Notes after the visit to the welding-cell builder.

They build small cells, sell them through dealers, and now want their own six-axis robot arm for MIG/MAG welding, with wire feeder, spool and torch. They expect 600 a year.

**Work**
- Reach is 1,437 mm from the turning axis to the wrist centre. Payload is 6 kg, torch included.
- The wrist holds load moments of 12 N m in roll and bend, and 6 N m in twist.
- The arm swings at least 300° in all about its upright axis. The torch turns at least 300° either way, for round seams.
- The three main axes reach 150°/s. Repeatability is ±0.1 mm.
- Welding runs at 250 A without a pause and 350 A in short seams, with 1.2 mm wire from a 270 mm spool. A full spool weighs 200 N.
- Clamps stand close together, and a torch cable hanging beside the arm gets caught.

**Fitting in**
- The foot stands on a 400 mm square plate, on four M16 bolts in a 300 mm square. Connections may overhang.
- The tool face is ISO 9409-1-63-4-M6.
- The cabinet gives 3 kVA, three-phase, 220 V.
- The whole arm stays under 200 kg, because dealers lift it with a small crane.

**Surroundings and safety**
- There is grinding dust and spatter. Motors, gears and electrical connections need IP 54.
- ISO 10218-1 applies. The main axes need hard stops, and the arm must not sink when power fails.
- A dealer's fitter must be able to change a motor harness on site with its plugs already on.

**Money and works**
- Works cost should stay under €9,000 with feeder and torch, without cabinet and welding source.
- They are machine builders. They have no budget for permanent metal moulds, and they cut no gears. Two fitters with one hoist do the assembly.

# The design

J1 turns the turret on the base, J2 is the shoulder and J3 the elbow. J4 rolls the forearm, J5 bends the wrist and J6 twists the torch.

## What the shoulder has to hold

1. **Load cases.** The worst case at J2 is the arm stretched out level. With estimated masses in kg and levers in m, it holds (20×0.28 + 12×0.76 + 8×0.56 + 8.5×1.0 + 4×1.27 + 6×1.46 + 9×0.35) × 9.81 = 440 N m. J3 holds at most (6×0.90 + 4×0.71 + 8.5×0.45 + 12×0.20) × 9.81 = 142 N m. The other cases are a crash into a stop and a power failure.

2. **Link lengths.** 170 + 560 + √(210² + 675²) = 1,437 mm. The forearm's line lies 210 mm above J3. A 707 mm forearm on the J3 axis itself would reach as far, but the 157 mm elbow barrel would then block the torch cable's straight way forward.

3. **J3's drive sits at the elbow.** A parallel link would let it sit on the turret. That saves 7.9 kg × 9.81 × 0.56 m = 43 N m at J2, but adds a second arm, a link and their bearings. The cost aim decides against it.

4. **Feeder on the elbow, spool on the turret.** A feeder on the turret would make the torch cable flex over J2 and J3. A full spool on the elbow would add 200 N × 0.56 m = 112 N m at J2. The spool therefore hangs on a 9.53 mm steel bracket. Its load lies 147 mm out, which gives 200 × 147 / (62 × 9.53² / 6) = 31 MPa across the screw holes.

## Four harnesses past a turning joint

5. **Solid reducer, with the cables around it.** The harnesses are 20, 18, 16 and 13 mm thick. A hollow reducer would need a bore over 38 mm for the two thickest alone, and its motor would have to stand aside behind another gear stage. I put the motor on the axis and let the harnesses roll in a ring chamber, about 69 mm wide, round a central pedestal. That allows ±165°.

## Six drives

6. **Torque and speed.** Efficiency is taken as 0.85 at J1 to J3 and 0.8 at the wrist. The wrist reducers' drag comes off first, and at J6 another 4% for the bevel pair.

| Axis | Available, N m | Rated | Needed | Motor rpm at full speed / limit |
|---|---|---|---|---|
| J1, J2 | 4.5×121×0.85 = 463 | 460 | 440 at J2 | 3,529 / 4,500 |
| J3 | 2.4×101×0.85 = 206 | 200 | 142 | 3,114 / 4,500 |
| J4 | (2.12−0.85)×50×0.8 = 51 | 35 | 12 and the links' own weight | 4,583 / 6,000 |
| J5 | (0.85−0.36)×50×0.8 = 20 | 17 | 12 and the wrist's own weight | 5,333 / 6,000 |
| J6 | (0.92−0.25)×30×0.8 = 16 | 15 | 6 | 6,000 / 6,000 |

J1 and J2 each have the same 1.4 kW motor and cycloidal reducer, rated 600 N m, so dealers stock one kind. J3's reducer is rated 245 N m. The reducers' own bearings carry the joints. The 3 kVA supply speaks against larger motors.

7. **Stops and brakes.** J1 to J3 stop about 3° past their ranges, on unhardened pins of 20, 16 and 12 mm in polyurethane buffers. A crash bends a pin, which is then changed, and spares the casting. Every motor has a brake. J2's holds 8 × 121 = 968 N m against a load of 440, and J3's 3.2 × 101 = 323 N m against 142.

## A wrist that the cable passes through

8. **Hollow J4 and J6.** The torch cable is 26 mm thick and its end nut 27 mm. It slides in a 28 mm liner through J4 and a 29 mm tube through J6. A rotary coupling in the torch holder keeps J6 from twisting it.

9. **One side arm.** A fork would carry J5 on both sides, but its left arm would stand where the cable bows into the wrist. J5's crossed roller bearing carries the wrist from the right alone.

10. **J6's motor in the forearm's root.** On the wrist it would add 0.8 × 9.81 × (1.27 − 0.95) = 2.5 N m at J2, and its leads would have to cross J5. Instead a belt turns a shaft through J5's 21 mm bore, and a 2:1 bevel pair turns J6. The shims behind both gears set the mesh. J6 is thus coupled to J5, and the controller must allow for it.

11. **Wires through J4.** The J5 and J6 leads twist ±180° over 284 mm, which is 634°/m. I use separate robot wires rated ±720°/m, loose between their ties.

## Iron below, aluminium beyond the elbow

12. **Materials.** The base stands still and is grey iron. Turret and upper arm are ductile iron, as their ears and pins take the stop blows. From the elbow on, the castings are A356 aluminium: a kilogram at the elbow costs J2 5.5 N m, and at the wrist centre 12.4 N m.

13. **Processes at 600 a year.** Without metal moulds, the links are sand castings. They need draft, 3 mm of stock on milled faces, and walls of at least 6 mm. Brackets, boxes and the feeder's housing are laser cut and bent. Round wrist pieces are turned.

14. **Welding current.** One 70 mm² cable runs unbroken from base to feeder: 250 / 70 = 3.6 A/mm². Wire, couplings and feed unit are at welding voltage and sit on insulators.

**Made:** links, covers, sheet pieces, turned rings and tubes, hollow pulleys.

**Bought:** motors, reducers, belts, bevel pair, bearings, seals, connectors, wire drive, collision sensor, torch.

## Building and servicing it

1. Fit J1 and J2 drives to the turret. Hoist it onto the base, on a trestle, and screw it on from below.
2. Screw on the upper arm, then the elbow with its J3 and J4 drives, guide tube and liner.
3. Screw on the forearm through its front opening, tie the wrist leads, and fit the J5 drive.
4. Fit the wrist with its quill, the J6 shaft, motor and belt, then the reducer. Check the gear mesh, then fit guide tube, tool flange and cap.
5. Draw in the harnesses, make the plugs, close the clips, and fit the boxes.
6. Fit spool, feeder, sensor and torch.

For service, the turret's cable window passes 42 mm and the largest harness plug is 36 mm. The torch cable draws out with its nut on.

## Check against the brief

- **Reach:** met, 1,437 mm.
- **Payload 6 kg:** to be tested. On estimated masses J2 has only about 5% in hand, and the torch cable and the lines along the upper arm aren't in that sum. It must be redone with weighed parts and lines before release; above 463 N m, J2 needs lighter links or a higher reducer ratio, for which its speed leaves room.
- **Wrist moments:** met at 35, 17 and 15 N m against 12, 12 and 6. The wrist's own weight adds only about 4 × 9.81 × 0.05 = 2 N m at J5. The reducers' drag is a typical value, to be confirmed.
- **Swing and torch turn:** met, 330° and ±360°.
- **Main axes' speed:** met, 175°/s or more. J6 has no motor speed in hand when J5 moves against it, so the controller must slow such moves.
- **Repeatability:** to be tested.
- **Welding current, wire and spool:** cable and spool bracket are sized for them; heating to be tested.
- **Free torch cable:** partly met. It bows openly between forearm and wrist, and the welding lines and the wire conduit run outside the arm. Question to the cell builder before release: do they pass your clamps like this, or should the forearm carry a guard over the bow, which makes it bulkier there and leaves J5 less bend, as the torch swings through the same space?
- **Foot and tool face:** met, 340 mm square on the 300 mm bolt square; ISO 9409-1-63-4-M6.
- **Supply:** the motors add up to 4.25 kW but don't all work at full load together. 3 kVA is to be tested on a hard cycle.
- **Mass:** not shown yet. The estimate is 169 kg with a part-used spool and about 183 kg with a full one, too near the 200 kg limit to count as met. The first arm must be weighed; if it is too heavy, the castings must lose weight.
- **IP 54:** chosen for drives, plugs, junctions, connector box and the feeder's terminal box; to be tested. The cable ways through the links are open. The feeder's case has no seals, and on a bare terminal strip metal dust across the collision sensor's contact could hide a crash. The strip therefore lies in a sealed box of its own, 100 × 76 mm and 21 mm high, on the feeder's floor, where 39 mm are free under the wire drive. The welding cable's lug on the wire drive still lies bare in that case and misses IP 54; before release it needs a rubber cap, which the model lacks. The feed motor lies there too, and its class is to be confirmed by its maker.
- **ISO 10218-1:** stops and brakes are there; conformity to be tested.
- **Harness change:** missed as drawn. The turret's window passes the plugs, but the power harness's 36 mm plug doesn't pass its socket's 82 × 35 mm cut-out in the connector box, which must be made wider. The way through the upper arm is still to be tried.
- **Cost:** not costed; bought parts and castings must be priced at 600 a year against the €9,000 before release. Equal drives at J1 and J2, the solid J1 reducer, sand castings and stock belts serve it.

The elbow-mounted feeder has its price: J3 ends at 90° upward, and must end earlier when the upper arm leans back. The fixed stops can't do that, so the controller must limit J3 by J2's angle to keep the feeder off the turret; those limits are still to be worked out.

design.py (build123d, millimetres) builds the pieces and their assembly, and ends with product, the parts list, where each made piece names the folder of its shop programs. Its other words: bodies: what moves as one, the first standing still; joins: how the copies of a body hold; joints: a tree, each at 0 in the pose drawn; couples: gears, screws, belts and cables; cables: drawn only; order: each copy with the way it comes from, and how far; show: about six seconds of the product at work; stands: false if it is held, hung or bolted down; mounted: what a wall, door or bench holds; yearly: how many are made in a year; spec: the ratings, loads, sizes and flows of such a product; drives: what moves each axis; tools: tool points with their payload; tolerances: datums, sizes and fits that matter, by piece. Part 1 of 6:

FILE: design.py
"""Six-axis hollow-wrist MIG/MAG welding robot: reach 1437, payload 6 kg.

Each link has its own frame, in which -x is forward, +y the robot's right and +z up.
"""

import math
from functools import cache
from typing import NamedTuple

from build123d import *


# ---------------------------------------------------------------- axes
SHOULDER_OUT, SHOULDER_HEIGHT = 170, 430  # J2 from J1 and from the foot
ARM_LENGTH = 560  # J2 to J3
ELBOW_OFFSET = 210  # J3 to the J4 line
FOREARM_LENGTH = 675  # along J4 to the wrist centre
POSE = {"J1": -7, "J2": 5.5, "J3": -39, "J4": -28, "J5": -27, "J6": 0}  # from upper arm upright, forearm level
TRAVEL = {"J1": (-165, 165), "J2": (-75, 135), "J3": (-83, 90), "J4": (-180, 180), "J5": (-130, 130), "J6": (-360, 360)}  # J3 stops before the feeder meets the turret

BASE = Location()
TURRET = Rot(0, 0, POSE["J1"])
ARM = TURRET * Pos(-SHOULDER_OUT, 0, SHOULDER_HEIGHT) * Rot(0, -POSE["J2"], 0)
ELBOW = ARM * Pos(0, 0, ARM_LENGTH) * Rot(0, POSE["J3"], 0)
FOREARM = ELBOW * Pos(0, 0, ELBOW_OFFSET) * Rot(POSE["J4"], 0, 0)
WRIST = FOREARM * Pos(-FOREARM_LENGTH, 0, 0) * Rot(0, POSE["J5"], 0)

# the way a face looks: z of these points out of the metal
UP, DOWN, LEFT, RIGHT, FRONT, REAR = Location(), Rot(180, 0, 0), Rot(90, 0, 0), Rot(-90, 0, 0), Rot(0, -90, 0), Rot(0, 90, 0)
ACROSS = Rot(0, 90, 90)  # sketches in y and z

# ---------------------------------------------------------------- shop standards
STOCK = 3  # on cast faces that are machined
DRAFT = 1.5
PILOT_PLAY, SPIGOT_BAND = 0.04, [-0.02, 0.02]  # of a spigot in its H7 seat; its tolerance
PITCH = {2.5: 0.45, 3: 0.5, 4: 0.7, 5: 0.8, 6: 1, 8: 1.25, 10: 1.5, 12: 1.75}
TAP_DRILL = {2.5: 2.05, 3: 2.5, 4: 3.3, 5: 4.2, 6: 5, 8: 6.8, 10: 8.5, 12: 10.2}
CLEAR = {3: 3.4, 4: 4.5, 5: 5.5, 6: 6.6, 8: 9, 10: 11, 12: 13.5}
CAP_HEAD = {2.5: (4.5, 2), 3: (5.5, 2.5), 4: (7, 3), 5: (8.5, 4), 6: (10, 5), 8: (13, 6), 10: (16, 8), 12: (18, 10)}  # ISO 4762: head, key
BUTTON_HEAD = {3: (5.7, 1.65, 2), 4: (7.6, 2.2, 2.5), 5: (9.5, 2.75, 3), 6: (10.5, 3.3, 4)}  # ISO 7380: head, height, key
NUT = {4: (7, 3.2), 5: (8, 4.7), 12: (18, 10.8)}  # ISO 4032: flats, height
KEY = {8: (3, 16), 14: (5, 20), 19: (6, 25)}  # DIN 6885 A, by shaft: width, length
WASHER = {5: (5.3, 10, 1), 6: (6.4, 12, 1.6), 12: (13, 24, 2.5)}  # ISO 7089: bore, outside, thickness
THIN, MEDIUM, STIFF, THICK, HEAVY, PLATE, SLAB = 1.52, 1.9, 2.28, 3.42, 4.76, 6.35, 9.53  # sheet gauges
CORNER_GAP, SLAB_BEND = 0.2, 12  # between a box's flanges; inner radius in the thickest plate
DOWEL, DOWEL_LENGTH = 8, {4: 10, 6: 16, 8: 16, 12: 28}  # ISO 2338: that of the carriers; lengths by diameter
# The stop pins are unhardened: a crash at full speed bends one, at about 19, 20 and 8 kN, half of what its cast ear bears, and it is then changed
J1_PIN, J2_PIN, J3_PIN, STOP_PIN_DEPTH = 20, 16, 12, 30
ZERO_PIN, NOTCH_WIDTH, NOTCH_LENGTH = 6, 8, 16  # at each axis's zero, a pin drops through two holes, or a gauge into two notches
PLUG = 10  # thread of the grease ports
TIGHT, IRON_TIGHT = 0.03, 0.02  # the hole of a pressed pin or bearing is so much under size; in grey iron, which bears less


# ---------------------------------------------------------------- bought drives, by their data sheets
class Servo(NamedTuple):
    side: float  # square flange
    pcd: float
    screw: int
    pilot: float
    shaft: float
    reach: float  # of the shaft, from the flange
    plate: float
    frame: float  # length of the stator housing
    brake: float
    cap_d: float
    cap: float


class Cycloid(NamedTuple):
    od: float
    pcd: float
    screw: int
    pilot: float
    flange: float
    rise: float  # of the case above its seat
    out_d: float
    out_z: float
    out_pcd: float
    out_count: int
    out_screw: int
    ratio: int


class StrainWave(NamedTuple):
    od: float
    flange: float
    pcd: float
    count: int
    screw: int
    body: float
    depth: float  # of the body below its seat
    rise: float
    out_d: float
    out_z: float
    out_pcd: float
    out_screw: int
    bore: float
    in_d: float
    in_z: float  # of the input's end below the seat
    in_pcd: float
    in_screw: int
    dowel: int
    ratio: int


class Belt(NamedTuple):
    teeth: int
    small: int
    large: int


class Round(NamedTuple):
    """A circular connector."""

    flange: float
    cut: float
    holes: float
    plug: float


class Lead(NamedTuple):
    """A kind of plug at a junction."""

    thread: int
    d: float
    length: float
    insert: str


class Wires(NamedTuple):
    """The separate wires of a wrist lead."""

    count: int
    d: float


MAIN_MOTOR = Servo(110, 130, 8, 95, 19, 35, 12, 120, 32, 100, 34)  # 1.4 kW, J1 and J2
J3_MOTOR = Servo(80, 90, 6, 70, 19, 35, 10, 92, 28, 76, 18)  # 750 W
J4_MOTOR = Servo(60, 70, 5, 50, 14, 32, 8, 68, 24, 56, 18)  # 400 W
WRIST_MOTOR = Servo(40, 46, 4, 30, 8, 25, 5, 66, 24, 36, 17)  # 150 W, J5 and J6
MAIN_GEAR = Cycloid(188, 174, 8, 160, 20, 42, 135, 55, 96, 8, 12, 121)  # J1 and J2
J3_GEAR = Cycloid(145, 134, 6, 122, 18, 36, 105, 48, 72, 6, 10, 101)
J4_GEAR = StrainWave(147, 11, 132, 12, 5, 115, 32, 20, 97, 25, 76, 6, 46, 66, 40, 57, 4, 6, 50)  # size 32
J5_GEAR = StrainWave(95, 8, 84, 12, 3, 74, 17, 13, 62, 17, 46, 4, 21, 34, 23, 27.5, 3, 4, 50)  # size 20
J6_GEAR = StrainWave(115, 9, 102, 8, 4, 86, 20, 17, 76, 21, 57, 4, 35, 60, 26, 46, 3, 4, 30)  # size 25
CASE_SCREWS, PILOT_LENGTH, WAVE_OUT_SCREWS, WAVE_IN_SCREWS = 16, 14, 8, 6
MOTOR_TO_SEAT = 57  # motor flange to the cycloidal reducer's seat, J1 to J3
SEAL_D, SEAL_OD, SEAL_WIDTH, SEAL_DEPTH = 35, 52, 7, 13  # on the input gears
CORD, CORD_Z = 2.5, -8  # O-ring on a reducer's pilot
DRAIN, DRAIN_RING = 6, 20  # grease goes in beside the motor and out through the carrier's middle, inside an O-ring
BELT_PITCH, BELT_WIDTH, BELT_BACK, BELT_LAND, PULLEY_FACE, GROOVE_DEPTH, GROOVE_WIDTH = 5, 9, 1.17, 0.57, 11, 2.2, 3.2  # HTD 5M
J4_BELT, J5_BELT, J6_BELT = Belt(90, 30, 50), Belt(160, 18, 32), Belt(154, 18, 18)


def pitch_radius(teeth):
    return teeth * BELT_PITCH / (2 * math.pi)


def centres(belt):
    """Distance between the pulleys of a taut belt."""
    span = belt.teeth * BELT_PITCH / 2
    for _ in range(20):
        lean = math.asin((pitch_radius(belt.large) - pitch_radius(belt.small)) / span)
        span = (belt.teeth * BELT_PITCH - pitch_radius(belt.large) * (math.pi + 2 * lean) - pitch_radius(belt.small) * (math.pi - 2 * lean)) / (2 * math.cos(lean))
    return span


# ---------------------------------------------------------------- machined features
class Flat(NamedTuple):
    """A milled face; with corner radius r it is a closed patch, else it is open all round."""

    at: Location
    length: float
    width: float
    r: float = 0
    over: float = 9  # how high the cast metal may stand above it


class Seat(NamedTuple):
    """A round recess or bore. cored: the hole that is there before; lead: the chamfer of a fit."""

    at: Location
    d: float
    depth: float
    cored: float = 0
    lead: float = 0
    over: float = 0


class Holes(NamedTuple):
    spots: list
    d: float
    depth: float
    kind: str = "through"  # or blind, tapped, tapped through, reamed
    sink: float = 0  # counterbore or spot face, whose floor is at the spot
    over: float = 0


def ring(at, pcd, count, start=0):
    return [at * Rot(0, 0, start + k * 360 / count) * Pos(pcd / 2, 0, 0) for k in range(count)]


def spots(way, *points):
    return [Pos(*point) * way for point in points]


def lifted(places, by):
    return [place * Pos(0, 0, by) for place in places]


def tapped(places, size, depth):
    return Holes(places, size, depth, "tapped")


def tapped_through(places, size, depth):
    return Holes(places, size, depth, "tapped through")


def notch(at, r, depth):
    """A zero notch in the face z = 0 of at, outward along x from radius r."""
    return Flat(at * Pos(r + NOTCH_LENGTH / 2, 0, -depth), NOTCH_LENGTH, NOTCH_WIDTH, r=3.5, over=depth + STOCK)


def drill_size(holes):
    if holes.kind == "reamed":
        return round(holes.d - 0.2, 1) if holes.d < 13 else round(holes.d) - 0.5
    return TAP_DRILL[holes.d] if "tapped" in holes.kind else holes.d


def drill_depth(holes):
    return holes.depth + {"tapped": 3 * PITCH.get(holes.d, 0), "reamed": 2}.get(holes.kind, 0)


def machine(*features):
    """Cuts the features from the part being built."""
    for f in features:
        if isinstance(f, Flat):
            x, y = f.length / 2, f.width / 2
            extrude(Face(outline(f.at, (-x, -y, f.r), (x, -y, f.r), (x, y, f.r), (-x, y, f.r))), f.over, dir=Plane(f.at).z_dir, mode=Mode.SUBTRACT)
        elif isinstance(f, Seat):
            mouth = [(f.d, -f.lead), (f.d + 2 * f.lead, 0), (0, 0)] if f.lead else [(f.d, f.over), (0, f.over)]
            spin(f.at, (0, -f.depth), (f.d, -f.depth), *mouth, mode=Mode.SUBTRACT)
        else:
            point = [(0, -f.depth), (f.d, -f.depth)]
            if f.kind in ("tapped", "reamed"):
                core = drill_size(f)
                point = [(0, -drill_depth(f)), (core, -drill_depth(f)), (core, -f.depth), (f.d, -f.depth)]
            mouth = [(f.d, 0), (f.sink, 0), (f.sink, f.over), (0, f.over)] if f.sink else [(f.d, f.over), (0, f.over)]
            cutter = Solid.revolve(half_section(UP, *point, *mouth), 360, Axis.Z)
            add([spot * cutter for spot in f.spots], mode=Mode.SUBTRACT)


# ---------------------------------------------------------------- sketch and body helpers
def outline(at, *corners):
    """A closed wire in the plane at, through corners (u, v) or (u, v, radius); a negative radius is a chamfer."""
    points, bends = [Vector(c[0], c[1]) for c in corners], []
    for k, corner in enumerate(corners):
        p, r = points[k], corner[2] if len(corner) > 2 else 0
        a, b = (points[k - 1] - p).normalized(), (points[(k + 1) % len(points)] - p).normalized()
        half = math.radians(a.get_angle(b)) / 2
        if r > 0:
            bends.append((p + a * (r / math.tan(half)), p + (a + b).normalized() * (r / math.sin(half) - r), p + b * (r / math.tan(half))))
        else:
            bends.append((p - a * r, p - b * r) if r else (p,))
    edges = []
    for bend, following in zip(bends, bends[1:] + bends[:1]):
        edges += [(Edge.make_line if len(bend) == 2 else Edge.make_three_point_arc)(*bend)] if len(bend) > 1 else []
        edges += [Edge.make_line(bend[-1], following[0])] if (bend[-1] - following[0]).length > 1e-6 else []
    return at * Wire(edges)


def rectangle(u0, u1, v0, v1, r=0):
    return (u0, v0, r), (u1, v0, r), (u1, v1, r), (u0, v1, r)


def inset(corners, by):
    """The corners of an anticlockwise outline, moved inward."""
    points, moved = [Vector(c[0], c[1]) for c in corners], []
    for k, corner in enumerate(corners):
        a, b = (points[k] - points[k - 1]).normalized(), (points[(k + 1) % len(points)] - points[k]).normalized()
        p = points[k] + Vector(-a.Y - b.Y, a.X + b.X) * (by / (1 + a.dot(b)))
        r = corner[2] if len(corner) > 2 else 0
        moved.append((p.X, p.Y, r and max(r - by * math.copysign(1, a.cross(b).Z), 1)))
    return moved


def half_section(at, *corners):
    """For a revolve about z of at: corners (diameter, z) or (diameter, z, radius)."""
    return Face(outline(at * LEFT, *[(c[0] / 2, *c[1:]) for c in corners]))


def spin(at, *corners, mode=Mode.ADD):
    revolve(half_section(at, *corners), Axis(at.position, Plane(at).z_dir), mode=mode)


def rod(at, d, z0, z1, mode=Mode.ADD):
    spin(at, (0, z0), (d, z0), (d, z1), (0, z1), mode=mode)


def prism(at, corners, z0, z1, mode=Mode.ADD):
    extrude(Face(outline(at * Pos(0, 0, z0), *corners)), z1 - z0, dir=Plane(at).z_dir, mode=mode)


def drafted(at, corners, z0, z1, draft=DRAFT, mode=Mode.ADD):
    """A prism that is widest at z = 0 of at, the parting, and narrows from there."""
    levels = sorted({z0, z1, min(max(0, z0), z1)})
    add(Solid.make_loft([outline(at * Pos(0, 0, z), *inset(corners, abs(z) * math.tan(math.radians(draft)))) for z in levels], ruled=True), mode=mode)


def flow(rows, section, count=16, mode=Mode.ADD):
    """A smooth loft through section(*row), at even steps on curves that never overshoot the rows."""
    rates = [[(v - u) / (b[0] - a[0]) for u, v in zip(a, b)] for a, b in zip(rows, rows[1:])]
    slopes = [rates[0], *([2 * p * q / (p + q) if p * q > 0 else 0 for p, q in zip(a, b)] for a, b in zip(rates, rates[1:])), rates[-1]]
    wires = []
    for i in range(count):
        s = rows[0][0] + (rows[-1][0] - rows[0][0]) * i / (count - 1)
        k = min(sum(row[0] <= s for row in rows), len(rows) - 1) - 1
        h = rows[k + 1][0] - rows[k][0]
        t = (s - rows[k][0]) / h
        wires.append(section(*[(1 + 2 * t) * (1 - t) ** 2 * a + t * (1 - t) ** 2 * h * p + t * t * (3 - 2 * t) * b + t * t * (t - 1) * h * q for a, b, p, q in zip(rows[k], rows[k + 1], slopes[k], slopes[k + 1])]))
    add(Solid.make_loft(wires), mode=mode)


def inside_corners(part):
    sides = {}
    for face in part.faces():
        for edge in face.edges():
            sides.setdefault(edge, []).append(face.normal_at(edge @ 0.5))
    return [edge for edge, (a, *b) in sides.items() if b and a.get_angle(b[0]) > 15 and part.is_inside(edge @ 0.5 + (a - b[0]).normalized() * 0.2)]


def blend(builder, radius):
    """Fillets the corners where the last feature met the body."""
    fillet(builder.edges(Select.NEW), radius)


def level_section(parting, wall=0):
    """Sections at height z of a link that is moulded along y: x0 to x1, y0 to y1, corner radius r."""

    def section(z, x0, x1, y0, y1, r):
        low, high = (abs(y - parting) * math.tan(math.radians(2 * DRAFT)) for y in (y0, y1))
        corners = (x0, parting), (x0 + low, y0, r), (x1 - low, y0, r), (x1, parting), (x1 - high, y1, r), (x0 + high, y1, r)
        return outline(Pos(0, 0, z), *inset(corners, wall))

    return section


def polar(r, degrees):
    return r * math.cos(math.radians(degrees)), r * math.sin(math.radians(degrees))


def bent(at, path, thickness, z0, z1, radius=None):
    """A strip of sheet from z0 to z1 of at; path is its outer face, with the metal on the left."""
    radius, ways = radius or thickness, [(Vector(*b) - Vector(*a)).normalized() for a, b in zip(path, path[1:])]
    near, far = [], []
    for point, a, b in zip(path, ways[:1] + ways, ways + ways[-1:]):
        turn, inner = a.cross(b).Z, Vector(*point) + Vector(-a.Y - b.Y, a.X + b.X) * (thickness / (1 + a.dot(b)))
        radii = (0, 0) if abs(turn) < 1e-6 else (radius + thickness, radius) if turn > 0 else (radius, radius + thickness)
        near.append((*point, radii[0]))
        far.append((inner.X, inner.Y, radii[1]))
    prism(at, near + far[::-1], z0, z1)


def hexagon(flats):
    return [polar(flats / math.sqrt(3), angle) for angle in range(0, 360, 60)]


def pipe(at, od, bore, z0, z1, mode=Mode.ADD):
    spin(at, (bore, z0), (od, z0), (od, z1), (bore, z1), mode=mode)


def slot(at, length, width, depth):
    """Cuts a slot along x, down from z = 0 of at."""
    prism(at, rectangle(-length / 2, length / 2, -width / 2, width / 2, width / 2), -depth, 0, Mode.SUBTRACT)


def tray(at, thickness, x0, x1, y0, y1, legs, radius=None):
    """A bent sheet with its outside on z = 0 of at. legs: the flanges' heights at y0, x1, y1 and x0, or 0."""
    bend, sides = thickness + (radius or thickness), [(y0, x0, x1), (-x1, y0, y1), (-y1, -x1, -x0), (x0, -y1, -y0)]
    low_y, high_x, high_y, low_x = (bend * bool(leg) for leg in legs)
    prism(at, rectangle(x0 + low_x, x1 - high_x, y0 + low_y, y1 - high_y), 0, thickness)
    for k, ((edge, start, end), leg) in enumerate(zip(sides, legs)):
        if leg:
            side, before, after = at * Rot(0, 0, 90 * k) * Pos(0, edge, 0), bool(legs[k - 1]), bool(legs[(k + 1) % 4])
            bent(side * ACROSS, [(0, bend), (0, 0), (bend, 0)], thickness, start + before * bend, end - after * bend, radius)
            start, end = start + before * (thickness + CORNER_GAP), end - after * (thickness + CORNER_GAP)
            prism(side * LEFT, ((start, bend), (end, bend), (end, leg, 2), (start, leg, 2)), -thickness, 0)


def motor_features(at, motor):
    """Pilot, seal seat and screws of a servo that drives a cycloidal reducer. The through bore is cut with the reducer's seat, and the pilot is set up from it."""
    return [
        Seat(at, motor.pilot, 4, lead=0.5),
        Seat(at * Pos(0, 0, -4), SEAL_OD, SEAL_DEPTH - 4, lead=0.8),
        Seat(at * Pos(0, 0, -SEAL_DEPTH - 6) * DOWN, SEAL_D + 7, SEAL_DEPTH + 7 + 2 * STOCK),
        tapped(ring(at, motor.pcd, 4, 45), motor.screw, 2 * motor.screw),
    ]


def case_features(at, gear):
    """Pilot and screws of a cycloidal reducer's case."""
    return [
        Seat(at, gear.pilot, PILOT_LENGTH + 2, cored=gear.pilot - 12, lead=1),
        tapped(ring(at, gear.pcd, CASE_SCREWS, 180 / CASE_SCREWS), gear.screw, 2 * gear.screw + 2),
    ]


def dowel_spot(at, gear):
    return ring(at, gear.out_pcd + 10, 1)


def wave_dowel_spot(at, gear):
    return ring(at, gear.out_pcd, 1, 180)


def carrier_spots(at, gear):
    return ring(at, gear.out_pcd, gear.out_count, 180 / gear.out_count)


def grease_room(at, gear, motor):
    """The cored room between a motor's wall and its reducer, with the core's print; at is the reducer's seat."""
    floor = SEAL_DEPTH + 4 - MOTOR_TO_SEAT
    spin(at, (0, floor), (motor.pcd - 22, floor), (motor.pcd - 18, floor + 8), (gear.pilot - 12, floor + 16), (gear.pilot - 8, -22), (gear.pilot - 13, 45), (0, 45))


# ================================================================ base
DRUM_D, DRUM_HEIGHT, BASE_WALL, BASE_FLOOR = 306, 228, 8, 22
FOOT, FOOT_HOLES, FOOT_HOLE, EYE_HOLES, PAD, PAD_HEIGHT = 340, 300, 18, 260, 60, 20  # the foot, with four M10 for eye bolts to lift the robot by
NOSE_X, NOSE_WIDTH, NOSE_TOP = 166, 176, 162
TUNNEL_WIDTH, TUNNEL_LOW, TUNNEL_HIGH = 104, 50, 122  # from the connector box to the ring chamber
TUNNEL, TUNNEL_Z = rectangle(-TUNNEL_HIGH, -TUNNEL_LOW, -TUNNEL_WIDTH / 2, TUNNEL_WIDTH / 2, 12), (TUNNEL_LOW + TUNNEL_HIGH) / 2
GROMMET, GROMMET_SHOULDER = 10, 3  # it lies in a milled recess at the tunnel's mouth, under the clip rail
BASE_GROMMET_AT, RAIL_SCREWS = Pos(NOSE_X - GROMMET, 0, 0) * REAR, spots(REAR, *[(NOSE_X, side * 63, TUNNEL_Z) for side in (-1, 1)])
PEDESTAL_D, PEDESTAL_PLATE = 152, 20
J1_OUTPUT = DRUM_HEIGHT - 4
STOP_PAD_X, STOP_Z, STOP_WIDTH, STOP_HEIGHT, STOP_DEPTH, STOP_CORNER = 160, 203, 44, 34, 24, 4
BOX_POSTS = spots(REAR, *[(NOSE_X, y, z) for y in (-64, 64) for z in (42, 145)])
STOP_AT, STOP_DOWEL = Pos(STOP_PAD_X, 0, STOP_Z) * REAR, 12  # the dowel takes the blow
STOP_SCREWS = [STOP_AT * Pos(0, side * 14, 0) for side in (-1, 1)]
EARTH_AT = Pos(NOSE_X, -4, 138) * REAR * Rot(0, 0, 90)
NOSE_DRAFT, RIM_R, HOSE_GROOVE = 1.05, 149, 10
STRAP_AT, STRAP_SEAT = Pos(141, 4.5 - NOSE_WIDTH / 2, 140) * LEFT, 14.3  # the screw for the cell's earth strap, on a bare spot face
J1_DRAIN_AT = Pos(0, 0, J1_OUTPUT - PEDESTAL_PLATE) * DOWN  # its hose leaves by a groove under the foot
CORNERS = [(x, y) for x in (-1, 1) for y in (-1, 1)]
BASE_EYES = spots(DOWN, *[(x * EYE_HOLES / 2, y * FOOT_HOLES / 2, 0) for x, y in CORNERS])
J1_CARRIER_SCREWS = carrier_spots(Pos(0, 0, J1_OUTPUT - PEDESTAL_PLATE) * DOWN, MAIN_GEAR)
BASE_CUTS = [
    Flat(DOWN, FOOT + 10, FOOT + 10),
    Flat(Pos(0, 110, HOSE_GROOVE) * DOWN, 14, 124, r=6, over=HOSE_GROOVE),
    Holes(J1_CARRIER_SCREWS, CLEAR[12], PEDESTAL_PLATE + 9, sink=22, over=6),
    Holes([J1_DRAIN_AT], PLUG, PEDESTAL_PLATE, "tapped through", sink=22, over=6),
    Flat(Pos(0, 0, DRUM_HEIGHT), DRUM_D + 16, DRUM_D + 6),
    Seat(Pos(0, 0, DRUM_HEIGHT), MAIN_GEAR.out_d, DRUM_HEIGHT - J1_OUTPUT, lead=0.5),
    Holes(dowel_spot(Pos(0, 0, J1_OUTPUT), MAIN_GEAR), DOWEL - IRON_TIGHT, PEDESTAL_PLATE + 3, "reamed"),
    Holes([Pos(RIM_R, 0, DRUM_HEIGHT)], ZERO_PIN, 8, "reamed"),
    Holes(spots(DOWN, *[(x * FOOT_HOLES / 2, y * FOOT_HOLES / 2, 0) for x, y in CORNERS]), FOOT_HOLE, PAD_HEIGHT + 1),
    tapped_through(BASE_EYES, 10, PAD_HEIGHT + 1),
    Flat(Pos(NOSE_X, 0, NOSE_TOP / 2) * REAR, NOSE_TOP + 10, FOOT + 10),
    Flat(Pos(STOP_PAD_X, 0, STOP_Z) * REAR, STOP_HEIGHT + 16, STOP_WIDTH + 30, r=10),
    Flat(Pos(0, 0, TUNNEL_Z) * BASE_GROMMET_AT, TUNNEL_HIGH - TUNNEL_LOW + 2 * GROMMET_SHOULDER, TUNNEL_WIDTH + 2 * GROMMET_SHOULDER, r=12 + GROMMET_SHOULDER, over=GROMMET),
    tapped([*BOX_POSTS, EARTH_AT, *RAIL_SCREWS], 5, 11),
    tapped(STOP_SCREWS, 8, 13),
    Holes([STOP_AT], STOP_DOWEL - IRON_TIGHT, DOWEL_LENGTH[STOP_DOWEL] / 2, "reamed"),
    Holes([STRAP_AT], 5, 10, "tapped", sink=STRAP_SEAT, over=4),
]


@cache
def base_skin():
    """As cast, with its stock; the mould parts under the foot."""
    parting, flare = Pos(0, 0, -STOCK), 8.5
    with BuildPart() as base:
        spin(UP, (0, -STOCK), (DRUM_D + flare, -STOCK), (DRUM_D, DRUM_HEIGHT + STOCK), (0, DRUM_HEIGHT + STOCK))
        edge, neck, root = FOOT / 2, FOOT / 2 - PAD, FOOT / 2 - PAD - 50
        for turn in range(0, 360, 90):
            drafted(parting * Rot(0, 0, turn), ((edge, edge, 16), (neck, edge, 16), (root, neck), (neck, root), (edge, neck, 16)), 0, PAD_HEIGHT + STOCK, 3)
        drafted(parting, rectangle(60, NOSE_X + STOCK + 2.5, -NOSE_WIDTH / 2, NOSE_WIDTH / 2, 6), 0, NOSE_TOP + STOCK, NOSE_DRAFT)
        drafted(Pos(0, 0, NOSE_TOP - 10), rectangle(130, STOP_PAD_X + STOCK + 1, -STOP_WIDTH / 2 - 8, STOP_WIDTH / 2 + 8, 5), 0, STOP_Z + 30 - NOSE_TOP, NOSE_DRAFT)
        fillet(inside_corners(base.part), 6)
    return base.part


@cache
def base_room():
    """The ring chamber in which the harness rolls, its tunnel, and the pedestal's hollow, with the cores' prints."""
    wall, top = DRUM_D - 2 * BASE_WALL, DRUM_HEIGHT + STOCK
    with BuildPart() as room:
        spin(UP, (PEDESTAL_D + 4, BASE_FLOOR, 10), (wall + 8, BASE_FLOOR, 10), (wall, top), (wall - 4, top + 30), (PEDESTAL_D, top + 30), (PEDESTAL_D - 4, top))
        prism(REAR, rectangle(-STOP_Z - 40, 12 - NOSE_TOP, -STOP_WIDTH / 2 - 4, STOP_WIDTH / 2 + 4, 4), wall / 2 - 6, wall, Mode.SUBTRACT)
        prism(REAR, TUNNEL, 110, NOSE_X + 12)
        drafted(Pos(0, 0, -STOCK), rectangle(NOSE_X + 2, NOSE_X + 50, -TUNNEL_WIDTH / 2 - 8, TUNNEL_WIDTH / 2 + 8, 4), 0, TUNNEL_HIGH + 10)
        hollow, roof = PEDESTAL_D - 2 * BASE_WALL - 8, J1_OUTPUT - PEDESTAL_PLATE - 2
        spin(UP, (0, -80), (hollow + 4, -80), (hollow + 12, -STOCK), (hollow, roof, 4), (0, roof))
    return room.part


def casting(skin, room, cuts):
    with BuildPart() as part:
        add(skin)
        if room:
            add(room, mode=Mode.SUBTRACT)
        machine(*cuts)
    return part.part


def make_base():
    return casting(base_skin(), base_room(), BASE_CUTS)


# ================================================================ turret
RIM_D, TURRET_FOOT, FLANGE_TOP, TURRET_WALL = 316, 235, 243, 8
FLANGE_RIDGE, FLANGE_DRAFT = FLANGE_TOP + 4, 1.05  # the cast top of the flange falls away from the parting
J1_SEAT = J1_OUTPUT + MAIN_GEAR.out_z
J1_MOTOR_AT = Pos(0, 0, J1_SEAT + MOTOR_TO_SEAT)
J2_AXIS, J2_SEAT, J2_BARREL = Pos(-SHOULDER_OUT, 0, SHOULDER_HEIGHT), 22, 196
J2_MOTOR_AT = J2_AXIS * Pos(0, J2_SEAT - MOTOR_TO_SEAT, 0) * LEFT
J2_SEAT_AT = J2_AXIS * Pos(0, J2_SEAT, 0) * RIGHT
BACK_X, BACK_WIDTH, BACK_TOP = 136, 170, 305  # the boss that carries the turret box
# The harnesses' way up into the turret box follows the reducer's boss and goes down through the flange: its corners pass 42 mm, for the trunk plug
TURRET_WINDOW, WINDOW_HALF = (80, BACK_X - 7.5), 77
HARNESS_BRACKET_SCREWS = [J1_MOTOR_AT * Pos(74, side * 18, 0) for side in (-1, 1)]
SIDE_PAD_Y, SIDE_PAD_X, SIDE_PAD_Z = -142, -15, 281  # for the spool bracket
BUFFER_D, BUFFER_LENGTH = 32, 20
J1_BUFFER_R, J1_PIN_LENGTH, J2_BUFFER_R, J2_BUFFER_ANGLE, OVERRUN = 178, 70, 118, 55, 3  # the stops lie so many degrees past the ranges
J1_PIN_AT = Pos(-J1_BUFFER_R, 0, TURRET_FOOT) * DOWN
J2_EAR, J2_EAR_FOOT, J2_EAR_END = 26, 62, 44  # width of the stops' ears at tip and foot, and how far to the right they reach
# z, x0, x1, y0, y1, corner radius
TURRET_NECK = [(244, -140, -40, -64, 50, 22), (290, -172, -45, -62, 28, 22), (335, -214, -52, -50, 20, 18), (380, -248, -64, -36, 19, 14), (425, -263, -78, -30, 18, 12)]
RIM_SCREWS = [Rot(0, 0, side * angle) * Pos(RIM_R, 0, FLANGE_TOP) for side in (-1, 1) for angle in (15, 45, 72, 125)]
TURRET_BOX_SCREWS = spots(REAR, (BACK_X, -35, 272), (BACK_X, 35, 272))
BRACKET_SCREWS = spots(LEFT, (SIDE_PAD_X - 20, SIDE_PAD_Y, SIDE_PAD_Z), (SIDE_PAD_X + 20, SIDE_PAD_Y, SIDE_PAD_Z))
BOX_SIDE_X, BOX_SIDE_Y, BOX_SIDE_Z = 121, 86.3, 276
BOX_SIDE_SCREWS = [Pos(BOX_SIDE_X, side * BOX_SIDE_Y, BOX_SIDE_Z) * way for side, way in ((-1, LEFT), (1, RIGHT))]
J1_PLUGS, J2_PLUGS = ring(J1_MOTOR_AT, 132, 2, 90), ring(J2_MOTOR_AT, 132, 2, 90)  # fill and vent
TURRET_CLIP = Pos(0, 146, 296) * RIGHT  # for the harnesses to the arm
EYE_PAD_TOP = 101  # over J2
TURRET_EYE = J2_AXIS * Pos(0, -10, EYE_PAD_TOP)  # for an eye bolt
TURRET_CUTS = [
    Flat(Pos(-22, 0, TURRET_FOOT) * DOWN, RIM_D + 52, RIM_D + 8),
    Holes([J1_PIN_AT], J1_PIN - TIGHT, STOP_PIN_DEPTH, "reamed"),
    Holes([Pos(RIM_R, 0, TURRET_FOOT) * DOWN], ZERO_PIN, 16, "reamed"),
    Seat(Pos(0, 0, J1_SEAT) * DOWN, MAIN_GEAR.od + 10, 0, cored=MAIN_GEAR.pilot - 14, over=5),
    *case_features(Pos(0, 0, J1_SEAT) * DOWN, MAIN_GEAR),
    Flat(J1_MOTOR_AT, MAIN_MOTOR.side + 4, MAIN_MOTOR.side + 48, r=12, over=20),
    Flat(J1_MOTOR_AT * Pos(68, 13, 0), 44, 104, r=10),
    *motor_features(J1_MOTOR_AT, MAIN_MOTOR),
    tapped(HARNESS_BRACKET_SCREWS, 6, 13),
    tapped_through(J1_PLUGS, PLUG, 36),
    Flat(TURRET_EYE * Pos(-2, 4, 0), 82, 54, r=10, over=STOCK),
    tapped([TURRET_EYE], 10, 17),
    Holes(RIM_SCREWS, CLEAR[4], FLANGE_TOP - TURRET_FOOT, sink=12, over=6),
    Seat(J2_SEAT_AT, J2_BARREL + 4, 0, cored=MAIN_GEAR.pilot - 14, over=30),
    *case_features(J2_SEAT_AT, MAIN_GEAR),
    notch(J2_SEAT_AT * Rot(0, 0, 180), 93, 6),
    Seat(TURRET_CLIP, 40, 0, over=5),
    tapped([TURRET_CLIP], 6, 13),
    Seat(J2_MOTOR_AT, MAIN_MOTOR.side + 54, 0, over=16),
    *motor_features(J2_MOTOR_AT, MAIN_MOTOR),
    tapped_through(J2_PLUGS, PLUG, 36),
    Flat(Pos(SIDE_PAD_X, SIDE_PAD_Y, SIDE_PAD_Z) * LEFT, 96, 66, r=10),
    tapped(BRACKET_SCREWS, 8, 16),
    *[Seat(screw, 26, 0, over=6) for screw in BOX_SIDE_SCREWS],
    *[tapped_through([screw], 5, 13) for screw in BOX_SIDE_SCREWS],
    Flat(Pos(BACK_X, 0, 279) * REAR, 62, BACK_WIDTH + 22, r=10),
    Flat(Pos(92, 0, 325) * REAR, 38, 86, r=10),  # clears the harness bracket and its screws
    tapped_through(TURRET_BOX_SCREWS, 5, 14),
]


def stop_ear(axis, face, width, r0, r1, z0, z1, foot=None):
    """A cast ear whose flank at the angle face meets a buffer; width runs away from the buffer, and grows to foot at r0."""
    corners = [(r0, 0, 5), (r1, 0, 5), (r1, width, 5), (r0, foot or width, 5)]
    drafted(axis * Rot(0, 0, face), corners if width > 0 else corners[::-1], z0, z1, 2 * DRAFT)


@cache
def turret_skin():
    """As cast, with its stock; the mould parts at y = 0."""
    deck, low = J1_MOTOR_AT.position.Z, TURRET_FOOT - 2 * STOCK
    reach = OVERRUN + math.degrees(math.asin(BUFFER_D / 2 / J2_BUFFER_R))
    with BuildPart() as turret:
        rod(UP, RIM_D - 2, low, FLANGE_RIDGE)
        drafted(LEFT, rectangle(-RIM_D, RIM_D, 0, FLANGE_RIDGE), -RIM_D / 2, RIM_D / 2, FLANGE_DRAFT, Mode.INTERSECT)
        spin(UP, (0, FLANGE_TOP - 1), (284, FLANGE_TOP - 1), (250, deck - 16, 22), (176, deck - 5), (161, deck + 2 * STOCK), (0, deck + 2 * STOCK))
        drafted(LEFT, rectangle(-RIM_D, RIM_D, low + 0.2, deck + STOCK + 1.5), -RIM_D / 2, RIM_D / 2, 1.05, Mode.INTERSECT)
        flow(TURRET_NECK, level_section(0), 10)
        motor_end, gear_end = J2_SEAT - MOTOR_TO_SEAT, J2_SEAT + STOCK
        spin(J2_AXIS * RIGHT, (0, motor_end - STOCK), (156, motor_end - STOCK), (162, motor_end + 3), (J2_BARREL - 3, motor_end + 3, 6), (J2_BARREL, 0), (J2_BARREL - 2, gear_end), (0, gear_end))
        drafted(J2_AXIS * LEFT, rectangle(-38, 34, 70, EYE_PAD_TOP + 2.5, 5), -16, 27)  # pad on top of the barrel
        blend(turret, 3)
        stop_ear(J2_AXIS * LEFT, 90 + J2_BUFFER_ANGLE + TRAVEL["J2"][0] - reach, -J2_EAR, 70, J2_BUFFER_R + 15, -J2_EAR_END, 10, -J2_EAR_FOOT)
        stop_ear(J2_AXIS * LEFT, 90 + J2_BUFFER_ANGLE + TRAVEL["J2"][1] + reach, J2_EAR, 70, J2_BUFFER_R + 26, -J2_EAR_END, 10, J2_EAR_FOOT)
        drafted(LEFT, rectangle(-J1_BUFFER_R - 20, -134, TURRET_FOOT - STOCK - 1, TURRET_FOOT + STOP_PIN_DEPTH + 11, 3), -20, 20)  # lug of the J1 stop pin
        drafted(LEFT, rectangle(50, BACK_X + STOCK + 2, FLANGE_TOP - 2, BACK_TOP, 4), -BACK_WIDTH / 2, BACK_WIDTH / 2)
        for screw in BOX_SIDE_SCREWS:
            spin(screw, (0, -3), (24, -3), (19, STOCK), (0, STOCK))
        spin(TURRET_CLIP, (0, -60), (32, -60), (26, STOCK), (0, STOCK))
        drafted(LEFT, rectangle(SIDE_PAD_X - 40, SIDE_PAD_X + 40, SIDE_PAD_Z - 28, SIDE_PAD_Z + 28, 12), 60, STOCK - SIDE_PAD_Y)
        blend(turret, 6)
    return turret.part


@cache
def turret_room():
    """The hollow of the skirt and the neck, and the two grease rooms, with the cores' prints."""
    deck, low, boss = J1_MOTOR_AT.position.Z, TURRET_FOOT - 2 * STOCK, MAIN_GEAR.od + 6
    floor = deck - SEAL_DEPTH - 4
    with BuildPart() as room:
        flow([(252, *TURRET_NECK[0][1:]), *TURRET_NECK[1:-1]], level_section(0, TURRET_WALL + 1), 8)
        rod(J2_AXIS * RIGHT, J2_BARREL, -80, 80, Mode.SUBTRACT)
        drafted(LEFT, rectangle(*TURRET_WINDOW, low - 12, deck + 25, 5), -WINDOW_HALF, WINDOW_HALF)
        rod(UP, boss + 1, J1_SEAT - 10, SHOULDER_HEIGHT, Mode.SUBTRACT)  # the neck's back is solid: it feeds the J1 reducer's boss
        spin(
            UP, (0, low - 36), (250, low - 30), (262, low), (264, FLANGE_TOP + 3), (236, deck - 24, 12), (boss + 2, deck - 18, 4), (boss, J1_SEAT - STOCK),
            (MAIN_GEAR.pilot - 8, J1_SEAT - STOCK), (MAIN_GEAR.pilot - 12, floor - 16), (MAIN_MOTOR.pcd - 18, floor - 8), (MAIN_MOTOR.pcd - 22, floor), (0, floor),
        )
        grease_room(J2_SEAT_AT, MAIN_GEAR, MAIN_MOTOR)
    return room.part


def make_turret():
    return casting(turret_skin(), turret_room(), TURRET_CUTS)


# ================================================================ upper arm
HUB_FACE, HUB_BACK, ARM_PARTING, ARM_WALL = 52, 135, 112, 7
LOW_HUB, TOP_HUB, J3_SEAT = 194, 157, 26
J3_BUFFER_R = 98
# z, x0, x1, y0, y1, corner radius
ARM_ROWS = [(0, -50, 93, 58, 130, 14), (60, -32, 97, 59, 136, 14), (115, -11, 99, 68, 151, 14), (205, -5, 99, 91, 171, 14), (290, -3, 98, 92, 175, 14),
            (380, -7, 95, 91, 170, 14), (460, -21, 90, 68, 150, 14), (520, -38, 82, 58, 134, 14), (560, -46, 74, 58, 129, 14)]
ARM_HUBS = [(UP, LOW_HUB, MAIN_GEAR, J2_SEAT + MAIN_GEAR.out_z, 18), (Pos(0, 0, ARM_LENGTH), TOP_HUB, J3_GEAR, J3_SEAT + J3_GEAR.out_z, 16)]  # axis, hub, reducer, its output face, web
ARM_BUFFERS = [
    Rot(0, -J2_BUFFER_ANGLE, 0) * Pos(0, HUB_FACE, J2_BUFFER_R) * LEFT,
    Pos(0, HUB_FACE, ARM_LENGTH - J3_BUFFER_R) * LEFT,
]
CLIP_Y = 177
ARM_CLIPS = spots(RIGHT, (62, CLIP_Y, 240), (58, CLIP_Y, 350))  # for the welding lines
INNER_CLIPS = spots(RIGHT, (36, ARM_PARTING, 150), (29, ARM_PARTING, 440))  # for the arm harness, in the beam's two mouths
ARM_EARTH_AT = Pos(26, ARM_PARTING, 118) * RIGHT * Rot(0, 0, 90)
INNER_BOSSES, ARM_PIN_LENGTH = [*INNER_CLIPS, ARM_EARTH_AT], STOP_PIN_DEPTH + BUFFER_LENGTH
ARM_DRAINS = [axis * Pos(0, face + web, 0) * RIGHT for axis, hub, gear, face, web in ARM_HUBS]
J2_CARRIER_SCREWS, J3_CARRIER_SCREWS = (carrier_spots(axis * Pos(0, face + web, 0) * RIGHT, gear) for axis, hub, gear, face, web in ARM_HUBS)
ARM_DOWELS = [dowel_spot(axis * Pos(0, face, 0) * LEFT, gear)[0] for axis, hub, gear, face, web in ARM_HUBS]
ARM_CUTS = [
    Flat(Pos(-10, HUB_FACE, ARM_LENGTH / 2 - 8) * LEFT, LOW_HUB + 30, ARM_LENGTH + LOW_HUB),
    *[seat for axis, hub, gear, face, web in ARM_HUBS for seat in (
        Seat(axis * Pos(0, HUB_FACE, 0) * LEFT, gear.pilot + 4, face - 8 - HUB_FACE, cored=gear.out_d - 20),
        Seat(axis * Pos(0, face - 8, 0) * LEFT, gear.out_d, 8, lead=0.8))],
    Holes(ARM_DOWELS, DOWEL - TIGHT, 22, "reamed"),  # through, so that a dowel can be driven out
    *[Holes([buffer], pin - TIGHT, STOP_PIN_DEPTH, "reamed") for buffer, pin in zip(ARM_BUFFERS, (J2_PIN, J3_PIN))],
    Holes(J2_CARRIER_SCREWS, CLEAR[12], ARM_HUBS[0][4], sink=22, over=6),
    Holes(J3_CARRIER_SCREWS, CLEAR[10], ARM_HUBS[1][4], sink=20, over=6),
    *[Holes([drain], PLUG, hub[4], "tapped through", sink=20, over=6) for drain, hub in zip(ARM_DRAINS, ARM_HUBS)],
    notch(Pos(0, HUB_FACE, 0) * LEFT * Rot(0, 0, 180), 91, 6),
    notch(Pos(0, HUB_FACE, ARM_LENGTH) * LEFT * Rot(0, 0, 90), 72, 6),
    *[Flat(clip, 36, 36, r=10) for clip in ARM_CLIPS],
    tapped_through(ARM_CLIPS, 6, 18),
    *[Seat(boss, 23, 0, over=5) for boss in INNER_BOSSES],
    tapped(INNER_CLIPS, 6, 13),
    tapped([ARM_EARTH_AT], 5, 10),
]


@cache
def arm_skin():
    """As cast, with its stock; the mould parts at ARM_PARTING."""
    parting, inner = Pos(0, ARM_PARTING, 0) * LEFT, ARM_PARTING - HUB_FACE + STOCK
    with BuildPart() as arm:
        flow(ARM_ROWS, level_section(ARM_PARTING), 18)
        for axis, hub, gear, face, web in ARM_HUBS:
            spin(axis * RIGHT, (0, HUB_FACE - STOCK), (hub - 3, HUB_FACE - STOCK), (hub + 0.5, ARM_PARTING), (hub - 1.5, HUB_BACK, 7), (0, HUB_BACK))
        drafted(parting * Rot(0, 0, J2_BUFFER_ANGLE), rectangle(-21, 21, 80, J2_BUFFER_R + 21, 16), -1, inner)
        drafted(parting * Pos(0, ARM_LENGTH), rectangle(-21, 24, -J3_BUFFER_R - 19, -64, 8), -1, inner)
        for clip in ARM_CLIPS:
            spin(clip, (0, -20), (30, -20), (22, STOCK), (0, STOCK))
            blend(arm, 5)
        for axis, hub, gear, face, web in ARM_HUBS:
            spin(axis * RIGHT, (0, HUB_FACE - STOCK), (gear.out_d - 6, HUB_FACE - STOCK), (gear.out_d - 9, face - STOCK, 3), (0, face - STOCK), mode=Mode.SUBTRACT)
    return arm.part


@cache
def arm_room():
    """The hollow beam and the screw pockets on its outer side, with the core's prints."""
    parting = Pos(0, ARM_PARTING, 0) * LEFT
    with BuildPart() as room:
        flow(ARM_ROWS[1:-1], level_section(ARM_PARTING, ARM_WALL), 14)
        for axis, hub, gear, face, web in ARM_HUBS:
            rod(axis * RIGHT, hub - 8, HUB_FACE, face + web + 4, Mode.SUBTRACT)
        prism(parting * Pos(0, ARM_LENGTH), rectangle(-30, 17, -J3_BUFFER_R - 17, -60, 5), ARM_PARTING - HUB_FACE - STOP_PIN_DEPTH - 10, ARM_PARTING, Mode.SUBTRACT)
        for axis, hub, gear, face, web in ARM_HUBS:
            spin(axis * RIGHT, (0, face + web + 2), (hub - 28, face + web + 2, 6), (hub - 19, ARM_PARTING), (hub - 24, CLIP_Y + 15), (0, CLIP_Y + 15))
        drafted(parting, ((-5, 30), (72, 30), (72, 185, 22), (20, 185, 22)), ARM_PARTING - CLIP_Y - 14, 0)
        drafted(parting, ((16, ARM_LENGTH - 160, 22), (68, ARM_LENGTH - 160, 22), (54, ARM_LENGTH - 25), (-15, ARM_LENGTH - 25)), ARM_PARTING - CLIP_Y - 14, 0)
        for boss in INNER_BOSSES:
            spin(boss, (0, -44), (22, -44), (17, STOCK), (0, STOCK), mode=Mode.SUBTRACT)
    return room.part


def make_upper_arm():
    return casting(arm_skin(), arm_room(), ARM_CUTS)


# ================================================================ elbow
J3_BARREL, J3_RIM, J4_BARREL = 157, J3_SEAT + J3_GEAR.flange, 166
J3_MOTOR_AT, J3_SEAT_AT = Pos(0, J3_SEAT - MOTOR_TO_SEAT, 0) * LEFT, Pos(0, J3_SEAT, 0) * RIGHT
J4_AXIS, J4_SEAT, LOBE_FRONT, COVER_JOINT, COVER_BACK, J4_BELT_X = Pos(0, 0, ELBOW_OFFSET), -205, -140, -120, -72, -126
LOBE_ANGLE, LOBE_R, LOBE_TAPER = 3, 47, 5
J4_SEAT_AT = J4_AXIS * Pos(J4_SEAT, 0, 0) * FRONT

LOBE = J4_AXIS * REAR * Rot(0, 0, -90 - LOBE_ANGLE)  # x toward the J4 motor, z rearward
J4_PLATE_AT = LOBE * Pos(centres(J4_BELT), 0, LOBE_FRONT) * DOWN
J4_PLATE_SCREWS = [J4_PLATE_AT * Pos(0, side * 40, 0) for side in (-1, 1)]
WINDOW_AT, WINDOW_D = Pos(-126, 0, 80), 46  # the leads' way through the neck
LUG_X, LUG_TOP, LUG_LEFT, LUG_RIGHT = 88, 76, -24, 28
RISER_SCREWS = spots(REAR, *[(LUG_X, (LUG_LEFT + LUG_RIGHT) / 2, z) for z in (24, 54)])
JUNCTION_AT = J4_AXIS * Pos(-165, 88, 0) * RIGHT
JUNCTION_SCREWS = [JUNCTION_AT * Pos(0, side * 22, 0) for side in (-1, 1)]
ELBOW_CLIP = Pos(-150, 96, 118) * RIGHT  # for the harnesses from the arm
J3_PLUGS = ring(J3_MOTOR_AT, 102, 2, 90)
ELBOW_NECK = [(-42, -64, -5, -22, 25, 12), (0, -101, -5, -24, 27, 13), (40, -139, -8, -25, 28, 14), (75, -171, -26, -27, 29, 15), (100, -190, -84, -35, 35, 17), (125, -199, -122, -48, 48, 20), (175, -201, -126, -64, 64, 22)]
COVER_SPOTS = [(*polar(J4_BARREL / 2 - 6, angle),) for angle in (-75, 75, -165, 130)] + [(centres(J4_BELT) + x, y) for x, y in (polar(LOBE_R - 6, -50), polar(LOBE_R - 6, 50))]
ELBOW_CUTS = [
    Flat(Pos(0, J3_RIM, 0) * RIGHT * Rot(0, 0, 180), 230, 230, r=40, over=5),
    Seat(Pos(0, J3_RIM, 0) * RIGHT, J3_GEAR.od + 2, J3_GEAR.flange, cored=J3_GEAR.pilot - 14),
    *case_features(J3_SEAT_AT, J3_GEAR),
    notch(Pos(0, J3_RIM, 0) * RIGHT * Rot(0, 0, -90), 71, 5),
    Flat(JUNCTION_AT, 60, 84, r=10),
    tapped(JUNCTION_SCREWS, 4, 8),
    Seat(ELBOW_CLIP, 36, 0, over=5),
    tapped([ELBOW_CLIP], 6, 13),
    Seat(J3_MOTOR_AT, J3_MOTOR.side + 52, 0, over=5),
    *motor_features(J3_MOTOR_AT, J3_MOTOR),
    tapped_through(J3_PLUGS, PLUG, 36),
    Seat(J4_SEAT_AT, J4_BARREL + 30, 0, cored=J4_GEAR.body - 12, over=9),
    Seat(J4_SEAT_AT, J4_GEAR.body, 24, cored=J4_GEAR.body - 12, lead=0.8),
    tapped(ring(J4_SEAT_AT, J4_GEAR.pcd, J4_GEAR.count, 15), J4_GEAR.screw, 13),
    Flat(J4_PLATE_AT * Pos(8, 0, 0), 92, 2 * LOBE_R + 20, r=10),
    Seat(J4_PLATE_AT, 58, 9),
    tapped(J4_PLATE_SCREWS, 5, 13),
    Flat(Pos(LUG_X, (LUG_LEFT + LUG_RIGHT) / 2, LUG_TOP / 2) * REAR, LUG_TOP + 30, LUG_RIGHT - LUG_LEFT + 12, r=10, over=20),
    tapped(RISER_SCREWS, 8, 18),
    Flat(LOBE * Pos(44, 0, COVER_JOINT), 290, J4_BARREL + 10, r=40),
    tapped([LOBE * Pos(x, y, COVER_JOINT) for x, y in COVER_SPOTS], 4, 10),
]


def drop(z, by=0):
    """The outline of the J4 belt's housing and cover at height z of LOBE, inset by so much."""
    reach, half = centres(J4_BELT), LOBE_R - by
    x, y = polar(half, 90 - LOBE_TAPER)
    with BuildSketch(Plane.XY.offset(z)) as sketch:
        Circle(J4_BARREL / 2 - by)
        with BuildLine():
            ThreePointArc((reach + x, -y), (reach + half, 0), (reach + x, y))
            root = y + (reach + x) * math.tan(math.radians(LOBE_TAPER))
            Polyline((reach + x, y), (0, root), (0, -root), (reach + x, -y))
        make_face()
        fillet([v for v in sketch.vertices() if 20 < v.X < reach - 20], 60 + by)
    return sketch.sketch.face()


@cache
def elbow_skin():
    """As cast, with its stock; the mould parts at y = 0."""
    motor_end = J3_SEAT - MOTOR_TO_SEAT
    reach = OVERRUN + math.degrees(math.asin(BUFFER_D / 2 / J3_BUFFER_R))
    with BuildPart() as elbow:
        spin(J4_SEAT_AT, (0, STOCK + 3), (J4_BARREL - 1, STOCK - 1), (J4_BARREL - 3, J4_SEAT - LOBE_FRONT - 5), (0, J4_SEAT - LOBE_FRONT - 5))
        flow(ELBOW_NECK, level_section(0), 14)
        blend(elbow, 4)
        with BuildPart():  # the belt's housing
            extrude(LOBE * drop(LOBE_FRONT - 12), COVER_JOINT - LOBE_FRONT + 24, dir=(1, 0, 0))
            prism(UP, ((LOBE_FRONT - 1, -180), (COVER_JOINT + 4, -180), (COVER_JOINT + 8, 0), (COVER_JOINT + 4, 180), (LOBE_FRONT - 1, 180), (LOBE_FRONT - 5, 0)), 0, 2 * ELBOW_OFFSET, Mode.INTERSECT)
        spin(RIGHT, (0, motor_end - STOCK), (124, motor_end - STOCK), (130, motor_end + 7), (142, motor_end + 7), (145, motor_end + 3), (J3_BARREL - 2, motor_end + 3, 3), (J3_BARREL + 0.5, 0), (J3_BARREL - 1.5, J3_RIM + STOCK), (0, J3_RIM + STOCK))
        drafted(LEFT, rectangle(25, LUG_X + STOCK + 1, 4, LUG_TOP, 4), -LUG_RIGHT, -LUG_LEFT)
        stop_ear(LEFT, TRAVEL["J3"][1] - 90 + reach, 34, 66, J3_BUFFER_R + 6, -J3_RIM - STOCK, 1)
        stop_ear(LEFT, TRAVEL["J3"][0] - 90 - reach, -20, 72, J3_BUFFER_R + 8, -J3_RIM - STOCK, 1)
        spin(ELBOW_CLIP, (0, -60), (27, -60), (22, STOCK), (0, STOCK))
        drafted(J4_AXIS * Pos(JUNCTION_AT.position.X, 0, 0) * RIGHT, rectangle(-22, 22, -34, 34, 8), 50, JUNCTION_AT.position.Y + STOCK)
        blend(elbow, 5)
    return elbow.part


@cache
def elbow_room():
    """The belt's room, the J4 barrel's, the neck's and the J3 grease room, with the cores' prints."""
    with BuildPart() as room:
        extrude(LOBE * drop(LOBE_FRONT + 6, 12), 60, dir=(1, 0, 0))
        prism(UP, ((LOBE_FRONT, -180), (COVER_JOINT + 24, -180), (COVER_JOINT + 30, 0), (COVER_JOINT + 24, 180), (LOBE_FRONT, 180)), 0, 2 * ELBOW_OFFSET, Mode.INTERSECT)
        flow([(15, -115, -60, -24, 27, 14), (45, -143, -58, -25, 28, 14), (75, -171, -56, -27, 29, 15), (100, -190, -88, -35, 35, 17), (125, -194, -124, -48, 48, 20), (160, -190, -134, -56, 56, 22)], level_section(0, 7), 10)
        rod(RIGHT, J3_BARREL - 8, -60, 60, Mode.SUBTRACT)
        rod(WINDOW_AT * RIGHT, WINDOW_D + 12, -60, 60, Mode.SUBTRACT)
        spin(J4_SEAT_AT, (0, 40), (J4_GEAR.body - 14, 36), (J4_GEAR.body - 8, 0), (J4_GEAR.body - 8, -22), (J4_BARREL - 20, -22, 5), (J4_BARREL - 20, -58, 5), (J4_BARREL - 30, -62), (J4_BARREL - 30, -80), (0, -80))
        spin(WINDOW_AT * RIGHT, (0, -58), (WINDOW_D - 2, -58), (WINDOW_D + 2, 0), (WINDOW_D - 2, 58), (0, 58))
        grease_room(J3_SEAT_AT, J3_GEAR, J3_MOTOR)
    return room.part


def make_elbow():
    return casting(elbow_skin(), elbow_room(), ELBOW_CUTS)


# ---------------------------------------------------------------- elbow cover
COVER_WALL, COVER_GRIP, SCALLOP = 5, 12, 14.3
J4_TUBE_D, J4_TUBE_BORE, J4_TUBE_LENGTH, J4_TUBE_FLANGE, J4_TUBE_COLLAR, J4_TUBE_PCD = 44, 42, 132, 68, 2, 57
J4_TUBE_AT, J4_TUBE_SPOTS = J4_AXIS * Pos(COVER_BACK, 0, 0) * ACROSS, ring(UP, J4_TUBE_PCD, 3, 60)
J4_TUBE_SCREWS = [J4_TUBE_AT * spot for spot in J4_TUBE_SPOTS]
ELBOW_COVER_SCREWS = [LOBE * Pos(x, y, COVER_JOINT + COVER_GRIP) for x, y in COVER_SPOTS]
ELBOW_COVER_CUTS = [
    Flat(LOBE * Pos(44, 0, COVER_JOINT) * DOWN, 270, J4_BARREL + 10),
    Seat(J4_TUBE_AT, J4_TUBE_FLANGE + 2, 0, over=4),
    Seat(J4_TUBE_AT, J4_TUBE_D, 10, lead=0.5),
    tapped_through(J4_TUBE_SCREWS, 4, 10),
    Holes(ELBOW_COVER_SCREWS, CLEAR[4], COVER_GRIP, sink=SCALLOP, over=COVER_BACK - COVER_JOINT - COVER_GRIP + 3),
]


@cache
def elbow_cover_skin():
    """As cast, with its stock; the mould parts at the joint face."""
    with BuildPart() as shell:
        loft([drop(COVER_JOINT - STOCK), drop(COVER_BACK + 2, 3)], ruled=True)
        fillet(shell.faces().sort_by(Axis.Z)[-1].edges(), 9)
    return LOBE * shell.part


@cache
def elbow_cover_room():
    """The hollow, with the core's print."""
    low, high = COVER_JOINT - STOCK, COVER_BACK + 2
    with BuildPart() as room:
        loft([drop(low - 25, COVER_WALL + 2), drop(low, COVER_WALL), drop(high - 8, COVER_WALL + 4)], ruled=True)
        chamfer(room.faces().sort_by(Axis.Z)[-1].edges(), 5)
        for x, y in COVER_SPOTS:
            spin(Pos(x, y, 0), (0, low - 25), (24, low - 25), (21, low), (25, high), (0, high), mode=Mode.SUBTRACT)
    return LOBE * room.part


def make_elbow_cover():
    return casting(elbow_cover_skin(), elbow_cover_room(), ELBOW_COVER_CUTS)


# ================================================================ forearm
J4_OUTPUT, ROOT_X, SIDE_JOINT, SIDE_BACK, FOREARM_WALL = J4_SEAT - J4_GEAR.out_z, -267, 120, 138, 6
ROOT_HALF, TAPER_X, END_D, J5_RIM, J5_SEAT, J5_BELT_Y = 65, -400, 108, 67, 80, 108.5
J4_OUTPUT_AT, J5_AXIS = Pos(J4_OUTPUT, 0, 0) * REAR, Pos(-FOREARM_LENGTH, 0, 0)
J5_SEAT_AT = J5_AXIS * Pos(0, J5_SEAT, 0) * LEFT
NECK_WALL, NECK_BORE = 12, 58
LINER_SCREW_AT = Pos(J4_OUTPUT - NECK_WALL / 2, 41, 0) * RIGHT  # its tip pins the forearm liner
MOTORS_APART, J5_PLATE_Y, J6_STEP = 74, 90, 15  # J5's motor lies under the torch cable's liner, J6's over it and further out
J5_BELT_ANGLE, J6_BELT_ANGLE = (math.degrees(math.asin(MOTORS_APART / 2 / centres(belt))) for belt in (J5_BELT, J6_BELT))
J5_PLATE_AT = J5_AXIS * Pos(polar(centres(J5_BELT), J5_BELT_ANGLE)[0], J5_PLATE_Y, -MOTORS_APART / 2) * RIGHT
J6_PLATE_AT = J5_AXIS * Pos(polar(centres(J6_BELT), J6_BELT_ANGLE)[0], J5_PLATE_Y + J6_STEP, MOTORS_APART / 2) * RIGHT * Rot(0, 0, 180)
PLATE_SLOTS = [Pos(side * 40, 0, 0) for side in (-1, 1)]
PLATE_SCREWS = [plate * spot for plate in (J5_PLATE_AT, J6_PLATE_AT) for spot in PLATE_SLOTS]
J4_ZERO_X, RIB_X, RIB_STEP = -235, -296, 16
SLOPE_X, SLOPE_ANGLE, MOUTH_D = -456, 40, 88  # the slanted front, and the mouth through which the J4 screws are reached
SLOPE_AT = Pos(SLOPE_X, 0, 0) * Rot(0, 0, -SLOPE_ANGLE) * LEFT
FRONT_COVER = (-70, -46, 10), (30, -50, 12), (84, -12, 8), (84, 12, 8), (30, 50, 12), (-70, 46, 10)
FRONT_PAD = (-71, -47, 11), (31, -54, 14), (85, -18, 9), (85, 18, 9), (31, 54, 14), (-71, 47, 11)
FRONT_COVER_SCREWS = [SLOPE_AT * Pos(x, y, 0) for x, y in ((76, 0), (-60, -36), (-60, 36))]
# x, ridge of the left side, where the flat top and bottom begin
FOREARM_ROWS = [(-675, 70, 74), (-610, 69, 73), (-560, 64, 69), (-522, 55, 59), (-485, 27, 31), (-425, -23, -17), (-385, -56, -24), (-360, -68, -25), (-300, -68, -25), (ROOT_X, -62, -25)]
SIDE_OUTLINE = (-729, -53, 52.5), (TAPER_X, -ROOT_HALF, 400), (ROOT_X, -ROOT_HALF, 8), (ROOT_X, ROOT_HALF, 8), (TAPER_X, ROOT_HALF, 400), (-729, 53, 52.5)


def half_height(x):
    return min(ROOT_HALF, ROOT_HALF + (x - TAPER_X) * (ROOT_HALF - 53) / (TAPER_X + FOREARM_LENGTH + END_D / 2))


SIDE_SPOTS = [(x, side * (half_height(x) - 6)) for x in (-395, -467, -559, -648) for side in (-1, 1)] + [(ROOT_X - 7, -35), (ROOT_X - 7, 35), (-FOREARM_LENGTH - END_D / 2 + 6, 0)]
